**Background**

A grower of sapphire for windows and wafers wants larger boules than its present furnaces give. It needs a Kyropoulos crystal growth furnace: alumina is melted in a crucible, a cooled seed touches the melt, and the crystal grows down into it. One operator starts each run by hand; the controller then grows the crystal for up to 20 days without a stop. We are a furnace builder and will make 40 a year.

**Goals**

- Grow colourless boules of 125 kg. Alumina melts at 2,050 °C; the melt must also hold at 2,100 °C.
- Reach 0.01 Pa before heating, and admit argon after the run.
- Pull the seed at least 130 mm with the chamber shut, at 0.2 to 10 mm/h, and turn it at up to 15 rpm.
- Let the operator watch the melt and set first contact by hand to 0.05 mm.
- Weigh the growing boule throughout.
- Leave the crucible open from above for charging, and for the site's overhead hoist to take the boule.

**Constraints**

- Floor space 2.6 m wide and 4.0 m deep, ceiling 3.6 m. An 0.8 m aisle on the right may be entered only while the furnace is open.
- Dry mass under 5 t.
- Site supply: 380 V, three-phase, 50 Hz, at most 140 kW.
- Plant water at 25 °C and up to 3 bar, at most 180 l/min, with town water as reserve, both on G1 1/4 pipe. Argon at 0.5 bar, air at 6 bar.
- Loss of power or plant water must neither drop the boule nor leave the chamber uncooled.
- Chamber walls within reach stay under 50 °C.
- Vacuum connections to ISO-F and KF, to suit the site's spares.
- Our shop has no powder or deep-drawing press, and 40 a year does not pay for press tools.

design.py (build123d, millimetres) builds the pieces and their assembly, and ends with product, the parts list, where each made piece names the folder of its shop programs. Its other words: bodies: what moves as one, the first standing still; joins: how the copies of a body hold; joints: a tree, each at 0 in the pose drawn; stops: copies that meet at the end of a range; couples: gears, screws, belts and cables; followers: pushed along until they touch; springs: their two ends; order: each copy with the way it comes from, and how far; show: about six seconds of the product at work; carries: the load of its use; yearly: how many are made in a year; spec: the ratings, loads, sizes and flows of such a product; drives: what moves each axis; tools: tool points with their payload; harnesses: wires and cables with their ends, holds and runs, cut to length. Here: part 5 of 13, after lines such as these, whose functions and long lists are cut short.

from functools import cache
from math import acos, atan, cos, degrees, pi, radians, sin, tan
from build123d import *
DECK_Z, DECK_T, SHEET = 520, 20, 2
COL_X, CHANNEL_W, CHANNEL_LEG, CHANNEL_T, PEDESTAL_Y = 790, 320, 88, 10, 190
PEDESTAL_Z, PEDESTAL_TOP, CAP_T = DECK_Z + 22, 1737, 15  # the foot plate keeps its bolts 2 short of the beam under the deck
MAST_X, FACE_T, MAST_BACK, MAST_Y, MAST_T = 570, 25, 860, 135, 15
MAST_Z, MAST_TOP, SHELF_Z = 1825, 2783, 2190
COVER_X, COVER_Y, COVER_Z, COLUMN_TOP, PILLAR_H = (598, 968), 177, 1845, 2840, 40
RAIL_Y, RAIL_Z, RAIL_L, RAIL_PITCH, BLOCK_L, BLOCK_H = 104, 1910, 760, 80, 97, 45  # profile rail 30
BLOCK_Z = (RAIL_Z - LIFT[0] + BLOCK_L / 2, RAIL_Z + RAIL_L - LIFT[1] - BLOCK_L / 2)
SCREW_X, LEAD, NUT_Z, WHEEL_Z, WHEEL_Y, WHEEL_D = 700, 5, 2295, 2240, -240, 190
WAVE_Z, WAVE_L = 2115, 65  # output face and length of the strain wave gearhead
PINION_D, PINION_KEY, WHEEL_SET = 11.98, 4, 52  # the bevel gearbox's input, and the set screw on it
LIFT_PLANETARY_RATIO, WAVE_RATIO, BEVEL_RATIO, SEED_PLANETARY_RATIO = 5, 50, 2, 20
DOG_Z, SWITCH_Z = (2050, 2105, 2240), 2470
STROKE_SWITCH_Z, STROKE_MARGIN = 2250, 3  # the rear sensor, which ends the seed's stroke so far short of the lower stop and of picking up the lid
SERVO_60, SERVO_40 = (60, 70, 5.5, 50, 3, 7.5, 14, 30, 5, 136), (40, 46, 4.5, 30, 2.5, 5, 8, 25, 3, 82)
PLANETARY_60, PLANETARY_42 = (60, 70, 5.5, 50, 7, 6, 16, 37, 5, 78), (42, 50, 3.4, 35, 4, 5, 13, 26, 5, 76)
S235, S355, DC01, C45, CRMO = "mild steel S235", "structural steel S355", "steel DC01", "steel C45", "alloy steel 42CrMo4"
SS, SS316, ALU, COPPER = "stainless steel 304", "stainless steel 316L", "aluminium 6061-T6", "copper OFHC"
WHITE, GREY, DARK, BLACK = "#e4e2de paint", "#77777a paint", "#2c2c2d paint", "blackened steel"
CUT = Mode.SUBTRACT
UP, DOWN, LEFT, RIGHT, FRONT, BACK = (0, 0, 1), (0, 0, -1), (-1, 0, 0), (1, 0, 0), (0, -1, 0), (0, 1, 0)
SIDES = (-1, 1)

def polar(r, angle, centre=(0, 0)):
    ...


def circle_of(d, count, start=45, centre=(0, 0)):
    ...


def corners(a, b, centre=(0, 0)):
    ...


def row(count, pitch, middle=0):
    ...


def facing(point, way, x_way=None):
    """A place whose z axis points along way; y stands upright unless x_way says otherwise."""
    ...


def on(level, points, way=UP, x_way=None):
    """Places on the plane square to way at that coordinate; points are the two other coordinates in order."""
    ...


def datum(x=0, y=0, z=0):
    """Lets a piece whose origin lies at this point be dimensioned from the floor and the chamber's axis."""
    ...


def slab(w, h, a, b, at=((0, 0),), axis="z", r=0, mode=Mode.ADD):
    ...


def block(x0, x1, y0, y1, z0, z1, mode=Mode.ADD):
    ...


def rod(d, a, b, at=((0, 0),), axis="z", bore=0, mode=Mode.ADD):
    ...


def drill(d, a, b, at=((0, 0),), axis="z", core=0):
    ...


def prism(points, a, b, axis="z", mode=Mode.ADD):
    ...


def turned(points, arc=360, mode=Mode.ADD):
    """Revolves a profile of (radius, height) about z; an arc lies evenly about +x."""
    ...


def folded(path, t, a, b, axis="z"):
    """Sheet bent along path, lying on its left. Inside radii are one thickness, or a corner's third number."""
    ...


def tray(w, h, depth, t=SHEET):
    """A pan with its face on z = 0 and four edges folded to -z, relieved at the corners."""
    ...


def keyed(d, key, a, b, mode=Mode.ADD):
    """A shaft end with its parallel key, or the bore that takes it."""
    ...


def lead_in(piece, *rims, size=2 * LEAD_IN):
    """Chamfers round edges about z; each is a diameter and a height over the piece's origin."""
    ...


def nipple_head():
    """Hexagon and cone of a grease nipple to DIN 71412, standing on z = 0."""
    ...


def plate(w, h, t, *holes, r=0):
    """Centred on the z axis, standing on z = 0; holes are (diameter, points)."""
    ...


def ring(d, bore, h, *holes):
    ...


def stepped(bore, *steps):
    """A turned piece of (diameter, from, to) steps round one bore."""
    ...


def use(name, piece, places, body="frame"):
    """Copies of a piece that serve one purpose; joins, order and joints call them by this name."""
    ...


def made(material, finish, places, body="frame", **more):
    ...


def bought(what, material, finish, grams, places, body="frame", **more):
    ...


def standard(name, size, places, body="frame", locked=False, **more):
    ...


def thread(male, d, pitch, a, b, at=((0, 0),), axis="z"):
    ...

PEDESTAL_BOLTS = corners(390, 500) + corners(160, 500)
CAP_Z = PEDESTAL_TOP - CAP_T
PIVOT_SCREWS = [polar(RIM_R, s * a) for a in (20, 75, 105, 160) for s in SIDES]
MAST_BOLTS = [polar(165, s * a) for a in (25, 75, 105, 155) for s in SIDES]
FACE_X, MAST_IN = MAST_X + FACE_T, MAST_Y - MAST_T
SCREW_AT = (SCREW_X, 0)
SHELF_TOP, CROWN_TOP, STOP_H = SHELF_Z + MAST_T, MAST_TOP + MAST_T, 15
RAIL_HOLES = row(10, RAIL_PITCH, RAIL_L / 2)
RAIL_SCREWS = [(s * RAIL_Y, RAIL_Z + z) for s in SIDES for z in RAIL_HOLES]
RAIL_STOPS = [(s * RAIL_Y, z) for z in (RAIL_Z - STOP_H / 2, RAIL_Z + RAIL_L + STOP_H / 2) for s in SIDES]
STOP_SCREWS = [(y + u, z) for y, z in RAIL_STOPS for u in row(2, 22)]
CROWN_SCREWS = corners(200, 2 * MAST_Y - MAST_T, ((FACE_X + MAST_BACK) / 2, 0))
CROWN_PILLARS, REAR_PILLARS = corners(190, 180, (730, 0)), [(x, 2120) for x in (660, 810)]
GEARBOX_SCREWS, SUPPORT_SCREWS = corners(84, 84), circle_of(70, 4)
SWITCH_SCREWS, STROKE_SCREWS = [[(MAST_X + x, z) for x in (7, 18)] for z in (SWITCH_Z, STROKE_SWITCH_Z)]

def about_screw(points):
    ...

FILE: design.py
@made(S235, DARK, Pos(*SCREW_AT, MAST_TOP), "column")
def make_mast_crown():
    with BuildPart() as crown, datum(SCREW_X):
        block(FACE_X + 8, MAST_BACK, -MAST_Y, MAST_Y, 0, MAST_T)
        drill(57, 0, MAST_T, [SCREW_AT])
        drill(6, 0, MAST_T, about_screw(SUPPORT_SCREWS) + CROWN_PILLARS)
        drill(9, 0, MAST_T, CROWN_SCREWS)
    return crown.part


standard("Mast bolt", "ISO4762 M12x40", [Pos(COL_X + x, y, MAST_Z) for x, y in MAST_BOLTS], "column")
standard("Crown screw", "ISO4762 M8x30", on(CROWN_TOP, CROWN_SCREWS), "column")
standard("Pedestal bolt", "ISO4017 M16x40", [Pos(COL_X + x, y, PEDESTAL_Z) for x, y in PEDESTAL_BOLTS], finish=BLACK)
standard("Pivot flange screw", "ISO4762 M10x25", [facing((COL_X + x, y, CAP_Z), DOWN) for x, y in PIVOT_SCREWS])
RAIL = "profile rail and carriage 30, standard, 760 long, two carriages, 38.7 kN"
BLOCK_HOLES = corners(40, 40)


@bought(RAIL, "bearing steel 100Cr6", "steel", 3400, [Pos(MAST_X, s * RAIL_Y, RAIL_Z) for s in SIDES], "column")
def make_lift_rail():
    with BuildPart() as rail:
        flank = [(0, 14), (-9, 14), (-12, 10.25), (-16, 10.25), (-19, 14), (-26, 14)]
        prism(flank + [(x, -y) for x, y in flank[::-1]], 0, RAIL_L)
        drill(9, -26, 0, [(0, z) for z in RAIL_HOLES], "x")
        drill(14, -26, -14, [(0, z) for z in RAIL_HOLES], "x")
    return rail.part


@bought(RAIL, "bearing steel 100Cr6", "steel", 880, [Pos(MAST_X, s * RAIL_Y, z) * Rot(turn, 0, 0) for s in SIDES for z, turn in zip(BLOCK_Z, (0, 180))], "arm",
        threads=thread(False, 8, 1.25, -BLOCK_H, 10 - BLOCK_H, BLOCK_HOLES, "x"))
def make_lift_rail_block():
    with BuildPart() as carriage:
        block(-BLOCK_H, -6, -30, 30, -BLOCK_L / 2, BLOCK_L / 2)
        flank = [(0, 14.5), (-9, 14.5), (-12.1, 10.3), (-15.95, 10.3), (-18.95, 14.05), (-26.05, 14.05)]
        prism(flank + [(x, -y) for x, y in flank[::-1]], -BLOCK_L / 2, BLOCK_L / 2, mode=CUT)
        drill(8, -BLOCK_H, 10 - BLOCK_H, BLOCK_HOLES, "x")
        with Locations((9 - BLOCK_H, 0, BLOCK_L / 2)):
            nipple_head()
    return carriage.part


@made(S235, BLACK, on(MAST_X, RAIL_STOPS, LEFT), "column")
def make_rail_stop():
    with BuildPart() as stop:
        slab(40, STOP_H, 0, 30)
        drill(6.6, 0, 30, [(u, 0) for u in row(2, 22)])
        drill(11, 20, 30, [(u, 0) for u in row(2, 22)])
    return stop.part


standard("Rail screw", "ISO4762 M8x30", on(MAST_X - 14, RAIL_SCREWS, LEFT), "column")
standard("Rail stop screw", "ISO4762 M6x30", on(MAST_X - 20, STOP_SCREWS, LEFT), "column")


@bought("inductive sensor, block 40 x 18 x 18, 24 V, range 5", "zinc", "chrome", 45, Pos(MAST_X, -MAST_Y, SWITCH_Z), "column")
def make_lift_sensor():
    with BuildPart() as sensor, datum(MAST_X, 0, SWITCH_Z):
        slab(40, 18, -18, 0, [(MAST_X + 5, SWITCH_Z)], "y", r=3)
        drill(4.5, -18, 0, SWITCH_SCREWS, "y")
    return sensor.part


use("Stroke sensor", "Lift sensor", Pos(MAST_X, MAST_Y, STROKE_SWITCH_Z) * Rot(180, 0, 0), "column")
standard("Lift sensor screw", "ISO4762 M4x30", on(-MAST_Y - 18, SWITCH_SCREWS, FRONT) + on(MAST_Y + 18, STROKE_SCREWS, BACK), "column")


# ---- Lift drive: servo, planetary, strain wave gearhead, clutch and a hanging lead screw

def servo_sockets(size):
    """For power and encoder."""
    return on(0.65 * size[0], [(0, -0.55 * size[-1]), (0, 25 - size[-1])], BACK)


def servo_case(size):
    square, bolts, hole, spigot, spigot_h, flange, shaft, _, _, length = size
    with BuildPart() as case:
        slab(square, square, 17 - length, 0, r=0.08 * square)
        slab(square - 4, square - 4, -length, 17 - length, r=0.3 * square)  # encoder cover
        drill(2 * hole, -length, -flange, circle_of(bolts, 4))  # room for the screws
        rod(spigot, 0, spigot_h)
        drill(hole, -flange, 0, circle_of(bolts, 4))
        with Locations(*servo_sockets(size)):
            slab(0.3 * square, 11, -square / 2, 0)
        drill(shaft + 0.2, -0.8 * length, spigot_h)
    return case.part


def servo_shaft(size):
    shaft, reach, key, length = size[6:]
    with BuildPart() as rotor:
        rod(shaft, -0.75 * length, 9)
        keyed(shaft, key, 9, reach)
    return rotor.part


def planetary_case(size, motor):
    square, bolts, hole, spigot, spigot_h, flange, shaft, _, _, length = size
    with BuildPart() as case:
        slab(square, square, -flange, 0, r=3)
        slab(motor[0], motor[0], -length, 18 - length, r=3)
        rod(bolts - 2 * hole, -length, 0)
        rod(spigot, 0, spigot_h)
        drill(hole, -flange, 0, circle_of(bolts, 4))
        drill(motor[3], -length, 7 - length)
        drill(1.7 * motor[6] + 2, -length, motor[7] + 3 - length)
        drill(motor[2] - 0.5, -length, 14 - length, circle_of(motor[1], 4))
        drill(shaft + 0.2, -length, spigot_h)
    return case.part


def planetary_shaft(size, motor):
    shaft, reach, key, length = size[6:]
    with BuildPart() as output:
        rod(shaft, motor[7] + 3 - length, 10)
        keyed(shaft, key, 10, reach)
    return output.part


def input_hub(driver):
    """The hub of a reducer, on the shaft of what drives it; z = 0 is that unit's flange."""
    shaft, reach, key, _ = driver[6:]
    with BuildPart() as hub:
        rod(1.7 * shaft + 1.8, 8, reach + 2.5)
        keyed(shaft, key, 8, reach + 0.5, CUT)
    return hub.part


LIFT_GEAR = Pos(*SCREW_AT, WAVE_Z - WAVE_L)
LIFT_MOTOR = LIFT_GEAR * Pos(0, 0, -PLANETARY_60[-1])
LIFT_SERVO = "AC servo motor 60 flange, 0.4 kW, 3000 rpm, brake 1.3 N m, absolute encoder"
LIFT_PLANETARY = f"planetary gearbox, frame 60, keyed input, ratio {LIFT_PLANETARY_RATIO}, 55 N m"
WAVE = f"strain wave reducer, gearhead 20, {WAVE_RATIO} to 1, 25 N m"
# Without current the clutch is open: the handwheel is free, and the screw locks itself. In a jam it slips at 5.5 kN, half of what the gearhead bears.
CLUTCH = "electromagnetic friction clutch coupling, slips at 12 N m, engaged by 24 V 20 W, spring released"
BEVEL = f"bevel gearbox 70, ratio {BEVEL_RATIO}, hollow shaft 16, 25 N m"
LEAD_SCREW = f"ground lead screw Tr28 x {LEAD} with flanged bronze nut, thread 480 long"
SUPPORT = "fixed screw support FK20, flange 85, pilot 57, paired angular contact bearings"
WAVE_SCREWS, NUT_SCREWS = circle_of(84, 6, 0), circle_of(58, 4)


@bought(LIFT_SERVO, "aluminium and steel", "black paint", 1357, LIFT_MOTOR, "column")
def make_lift_motor_case():
    return servo_case(SERVO_60)


@bought(LIFT_SERVO, C45, "steel", 203, LIFT_MOTOR, "lift rotor")
def make_lift_motor_shaft():
    return servo_shaft(SERVO_60)


@bought(LIFT_PLANETARY, "steel and aluminium", "grey paint", 1014, LIFT_GEAR, "column", threads=thread(False, 5, 0.8, -78, -68, circle_of(70, 4)))
def make_lift_planetary_case():
    return planetary_case(PLANETARY_60, SERVO_60)


@bought(LIFT_PLANETARY, C45, "steel", 78, LIFT_MOTOR, "lift rotor")
def make_lift_planetary_hub():
    return input_hub(SERVO_60)


@bought(LIFT_PLANETARY, CRMO, "steel", 110, LIFT_GEAR, "wave generator")
def make_lift_planetary_shaft():
    return planetary_shaft(PLANETARY_60, SERVO_60)


@bought(WAVE, "steel and aluminium", "aluminium", 1150, Pos(*SCREW_AT, WAVE_Z), "column", threads=thread(False, 5, 0.8, -WAVE_L, 12 - WAVE_L, circle_of(70, 4)))
def make_strain_wave_case():
    with BuildPart() as case:
        rod(96, -10, 0)
        rod(72, -WAVE_L, 3)
        slab(60, 60, -WAVE_L, 15 - WAVE_L, r=3)
        drill(5.5, -10, 0, WAVE_SCREWS)
        drill(5, -WAVE_L, 16 - WAVE_L, circle_of(70, 4))
        drill(50, -WAVE_L, 7.5 - WAVE_L)
        drill(29.2, -WAVE_L, 40 - WAVE_L)
        drill(18.2, -WAVE_L, 3)
        drill(50.2, -18, -8)
    return case.part


@bought(WAVE, C45, "steel", 120, LIFT_GEAR, "wave generator")
def make_strain_wave_hub():
    return input_hub(PLANETARY_60)


@bought(WAVE, CRMO, "steel", 260, Pos(*SCREW_AT, WAVE_Z), "screw")
def make_strain_wave_shaft():
    with BuildPart() as shaft:
        rod(18, 40 - WAVE_L, 6)
        rod(50, -18, -8)  # flexspline hub in its crossed roller bearing
        keyed(18, 6, 6, 33)
    return shaft.part


@made(ALU, "aluminium", Pos(*SCREW_AT, WAVE_Z), "column")
def make_clutch_lantern():
    high = SHELF_Z - WAVE_Z
    with BuildPart() as lantern:
        rod(96, 0, high, bore=72)
        rod(135, high - 12, high, bore=72)
        drill(78, high - 25, high)
        drill(5, 0, 14, WAVE_SCREWS)
        drill(6, high - 12, high, GEARBOX_SCREWS)
        drill(12, 0, 50, [(0, high - 19)], "x")  # for the coil's leads
    return lantern.part


@bought(CLUTCH, C45, BLACK, 330, Pos(*SCREW_AT, SHELF_Z - 25), "column")
def make_clutch_coil():
    return ring(78, 60.2, 25)


@bought(CLUTCH, C45, "steel", 900, Pos(*SCREW_AT, WAVE_Z), "screw")
def make_clutch_rotor():
    with BuildPart() as rotor:
        rod(60, 6, 72)
        keyed(18, 6, 6, 33, CUT)
        keyed(16, 5, 35.8, 72, CUT)
    return rotor.part


@bought(BEVEL, "aluminium and steel", "grey paint", 1500, Pos(*SCREW_AT, WHEEL_Z), "column")
def make_bevel_gearbox_case():
    with BuildPart() as case:
        slab(70, 70, -35, 35, r=5)
        slab(100, 100, -35, -27, r=8)
        drill(6.6, -35, -27, GEARBOX_SCREWS)
        drill(11, -31, -27, GEARBOX_SCREWS)
        drill(28.2, -35, 35)
        drill(52.2, -20, -9)
        drill(12.2, -35, 0, axis="y")
    return case.part


@bought(BEVEL, C45, "steel", 300, Pos(*SCREW_AT, WHEEL_Z), "screw")
def make_bevel_gearbox_sleeve():
    with BuildPart() as sleeve:
        rod(28, -34, 36)
        rod(52, -20, -9)  # bevel wheel
        keyed(16, 5, -34, 36, CUT)
    return sleeve.part


WHEEL_AXIS = facing((*SCREW_AT, WHEEL_Z), FRONT)


@bought(BEVEL, C45, "steel", 45, WHEEL_AXIS, "handwheel")
def make_bevel_gearbox_pinion():
    with BuildPart() as pinion:
        rod(PINION_D, 14.5, 65)
        keyed(PINION_D, PINION_KEY, 44, 62)
    return pinion.part


@bought(LEAD_SCREW, C45, "steel", 2500, Pos(*SCREW_AT, CROWN_TOP), "screw", threads=thread(True, 20, 1, 36, 22))
def make_lead_screw():
    with BuildPart() as screw, datum(z=CROWN_TOP):
        keyed(16, 5, WAVE_Z + 36, WHEEL_Z + 38)
        rod(28, WHEEL_Z + 38, CROWN_TOP - 30)
        rod(20, CROWN_TOP - 30, CROWN_TOP + 36)
    return screw.part


@bought(LEAD_SCREW, "bronze CuSn12", "bronze", 640, Pos(*SCREW_AT, NUT_Z), "arm", threads=thread(False, 6, 1, 12, 0, NUT_SCREWS))
def make_lead_screw_nut():
    with BuildPart() as nut:
        rod(72, 0, 12, bore=28.1)
        rod(44, 12, 50, bore=28.1)
        drill(6, 0, 12, NUT_SCREWS)
        with Locations(facing((35.5, 0, 6), RIGHT)):
            nipple_head()
    return nut.part


@bought(SUPPORT, C45, BLACK, 1000, Pos(*SCREW_AT, CROWN_TOP), "column")
def make_screw_bearing_housing():
    with BuildPart() as housing:
        rod(85, 0, 22)
        slab(68, 68, 0, 22, mode=Mode.INTERSECT)
        rod(57, -30, 0)
        drill(30.1, -30, 22)
        drill(38.1, -18, 10)
        drill(6.6, 0, 22, SUPPORT_SCREWS)
        drill(11, 16, 22, SUPPORT_SCREWS)
    return housing.part


@bought(SUPPORT, "bearing steel 100Cr6", "steel", 200, Pos(*SCREW_AT, CROWN_TOP), "screw", threads=thread(False, 20, 1, 34, 23))
def make_screw_bearing_inner():
    return stepped(20, (30, -30, 23), (38, -18, 10), (34, 23, 34))  # spacers, inner rings and lock nut


standard("Lift motor screw", "ISO4762 M5x20", [LIFT_MOTOR * p for p in on(-SERVO_60[5], circle_of(70, 4), DOWN)], "column")
standard("Lift planetary screw", "ISO4762 M5x20", [LIFT_GEAR * p for p in on(-PLANETARY_60[5], circle_of(70, 4), DOWN)], "column")
standard("Strain wave screw", "ISO4762 M5x20", on(WAVE_Z - 10, about_screw(WAVE_SCREWS), DOWN), "column")
standard("Bevel gearbox screw", "ISO4762 M6x30", on(SHELF_TOP + 4, about_screw(GEARBOX_SCREWS)), "column")
standard("Screw bearing screw", "ISO4762 M6x30", on(CROWN_TOP + 16, about_screw(SUPPORT_SCREWS)), "column")


# ---- Handwheel: moves the arm whenever the clutch has no current

WHEEL_HUB = 36


@bought("wrapped bush 20 x 23 x 15", "bronze CuSn12", "bronze", 12, facing((SCREW_X, -MAST_IN, WHEEL_Z), FRONT), "column")
def make_handwheel_bush():
    return ring(23, 20, MAST_T)


@made(C45, "steel", WHEEL_AXIS, "handwheel")
def make_handwheel_shaft():
    """Slides over the gearbox's key; without its set screw it draws out, and the cover lifts off."""
    journal, seat, start, end = 19.95, 15.98, 40, WHEEL_HUB - 1 - WHEEL_Y
    with BuildPart() as shaft:
        rod(journal, start, -WHEEL_Y)
        rod(seat, -WHEEL_Y, end)
        lead_in(shaft, (journal, start), (seat, end))
        drill(12, start, 67)
        slab(PINION_KEY, 50, 0, 10, [(0, start)], "y", r=1.95, mode=CUT)
        drill(4, 0, 10, [(0, WHEEL_SET)], "x")
        drill(6, end - 16, end)
        slab(5, 20, 5, 8, [(0, 14 - WHEEL_Y)], "y", r=2.45, mode=CUT)
    return shaft.part


@bought("parallel key 5 x 5 x 20, DIN 6885 A", C45, "steel", 4, WHEEL_AXIS * Pos(0, 5, 14 - WHEEL_Y), "handwheel")
def make_handwheel_key():
    with BuildPart() as key:
        slab(5, 20, 0, 5, axis="y", r=2.45)
    return key.part


@made(ALU, "chrome", WHEEL_AXIS * Pos(0, 0, -WHEEL_Y), "handwheel")
def make_handwheel():
    r = WHEEL_D / 2
    with BuildPart() as wheel:
        turned([(0, 0), (28, 0), (r - 20, 14), (r, 14, 9), (r, 38, 9), (r - 19, 38, 8), (r - 21, 22, 4), (30, 14, 4), (27, WHEEL_HUB, 3), (0, WHEEL_HUB)])
        keyed(16, 5, 0, WHEEL_HUB, CUT)
        drill(18, 0, 38, [polar(60, 75)])  # finger hole
        drill(8, 0, 38, [polar(65, a) for a in (25, 185)])
    return wheel.part


@bought("large washer M6, 6.4 x 22 x 2", C45, BLACK, 5, WHEEL_AXIS * Pos(0, 0, WHEEL_HUB - WHEEL_Y), "handwheel")
def make_handwheel_washer():
    return ring(22, 6.4, 2)


standard("Handwheel screw", "ISO7380 M6x12", WHEEL_AXIS * Pos(0, 0, WHEEL_HUB + 2 - WHEEL_Y), "handwheel", locked=True, finish=BLACK)
standard("Handwheel set screw", "ISO4026 M4x8", facing((SCREW_X + PINION_D / 2 + 8, -WHEEL_SET, WHEEL_Z), RIGHT), "handwheel", locked=True)


# ---- Column cover, open on the right

COVER_MID, COVER_EAVES, COVER_OPENING = sum(COVER_X) / 2, COLUMN_TOP - SHEET, (-88, 152)
HOOD, HOOD_X = (138, 168, 30), (867, 892)  # size of the two vent hoods; the front one's and the rear one's middle
HOOD_Z, CABLE_HOOD = COLUMN_TOP - HOOD[1] / 2 - 2, (890, 1955)


@made(DC01, WHITE, Pos(COVER_MID, 0, COVER_Z), "column")
def make_column_cover():
    left, right = COVER_X
    with BuildPart() as cover, datum(COVER_MID, 0, COVER_Z):
        folded([(left, -MAST_Y - 3), (left, -COVER_Y, 6), (right, -COVER_Y, 6), (right, COVER_OPENING[1])], SHEET, COVER_Z, COVER_EAVES)
        block(right - 5, right, *COVER_OPENING, COVER_Z, 2665, CUT)
        drill(26, -COVER_Y, 0, [(SCREW_X, WHEEL_Z)], "y")
        slab(28, 14, left, left + SHEET, [(-MAST_Y - 3, SWITCH_Z)], "x", r=6, mode=CUT)  # for the sensor's lead
        drill(80, -COVER_Y, 0, [(HOOD_X[0], HOOD_Z)], "y")
    return cover.part


@made(DC01, WHITE, Pos(COVER_MID, 0, COVER_Z), "column")
def make_column_rear_cover():
    left, right = COVER_X
    with BuildPart() as cover, datum(COVER_MID, 0, COVER_Z):
        folded([(right, COVER_OPENING[1]), (right, COVER_Y, 6), (left, COVER_Y, 6), (left, MAST_Y + 3)], SHEET, COVER_Z, COVER_EAVES)
        drill(6.6, 0, COVER_Y, REAR_PILLARS, "y")
        slab(28, 14, left, left + SHEET, [(MAST_Y + 3, STROKE_SWITCH_Z)], "x", r=6, mode=CUT)  # for the sensor's lead
        slab(36, 100, 0, COVER_Y, [(CABLE_HOOD[0] - 46, CABLE_HOOD[1])], "y", r=12, mode=CUT)
        drill(80, 0, COVER_Y, [(HOOD_X[1], HOOD_Z)], "y")
    return cover.part


@made(DC01, WHITE, Pos(COVER_MID, 0, COVER_EAVES), "column")
def make_column_cap():
    return plate(COVER_X[1] - COVER_X[0], 2 * COVER_Y, SHEET, (6.6, [(x - COVER_MID, y) for x, y in CROWN_PILLARS]), r=8)


@made(DC01, WHITE, [facing((x, s * (COVER_Y + HOOD[2]), HOOD_Z), (0, s, 0)) for s, x in zip(SIDES, HOOD_X)], "column")
def make_column_hood():
    with BuildPart() as hood:
        tray(*HOOD)
    return hood.part


@made(DC01, WHITE, Pos(CABLE_HOOD[0], COVER_Y, CABLE_HOOD[1]), "column")
def make_cable_hood():
    with BuildPart() as hood:
        folded([(68, 0), (68, 75), (-68, 75), (-68, 0)], SHEET, -105, 110)
        prism([(30, 110), (66, 20), (80, 20), (80, 110)], -70, 70, "x", CUT)
    return hood.part


use("Cover standoff", "Standoff", on(CROWN_TOP, CROWN_PILLARS) + on(MAST_Y, REAR_PILLARS, BACK), "column")
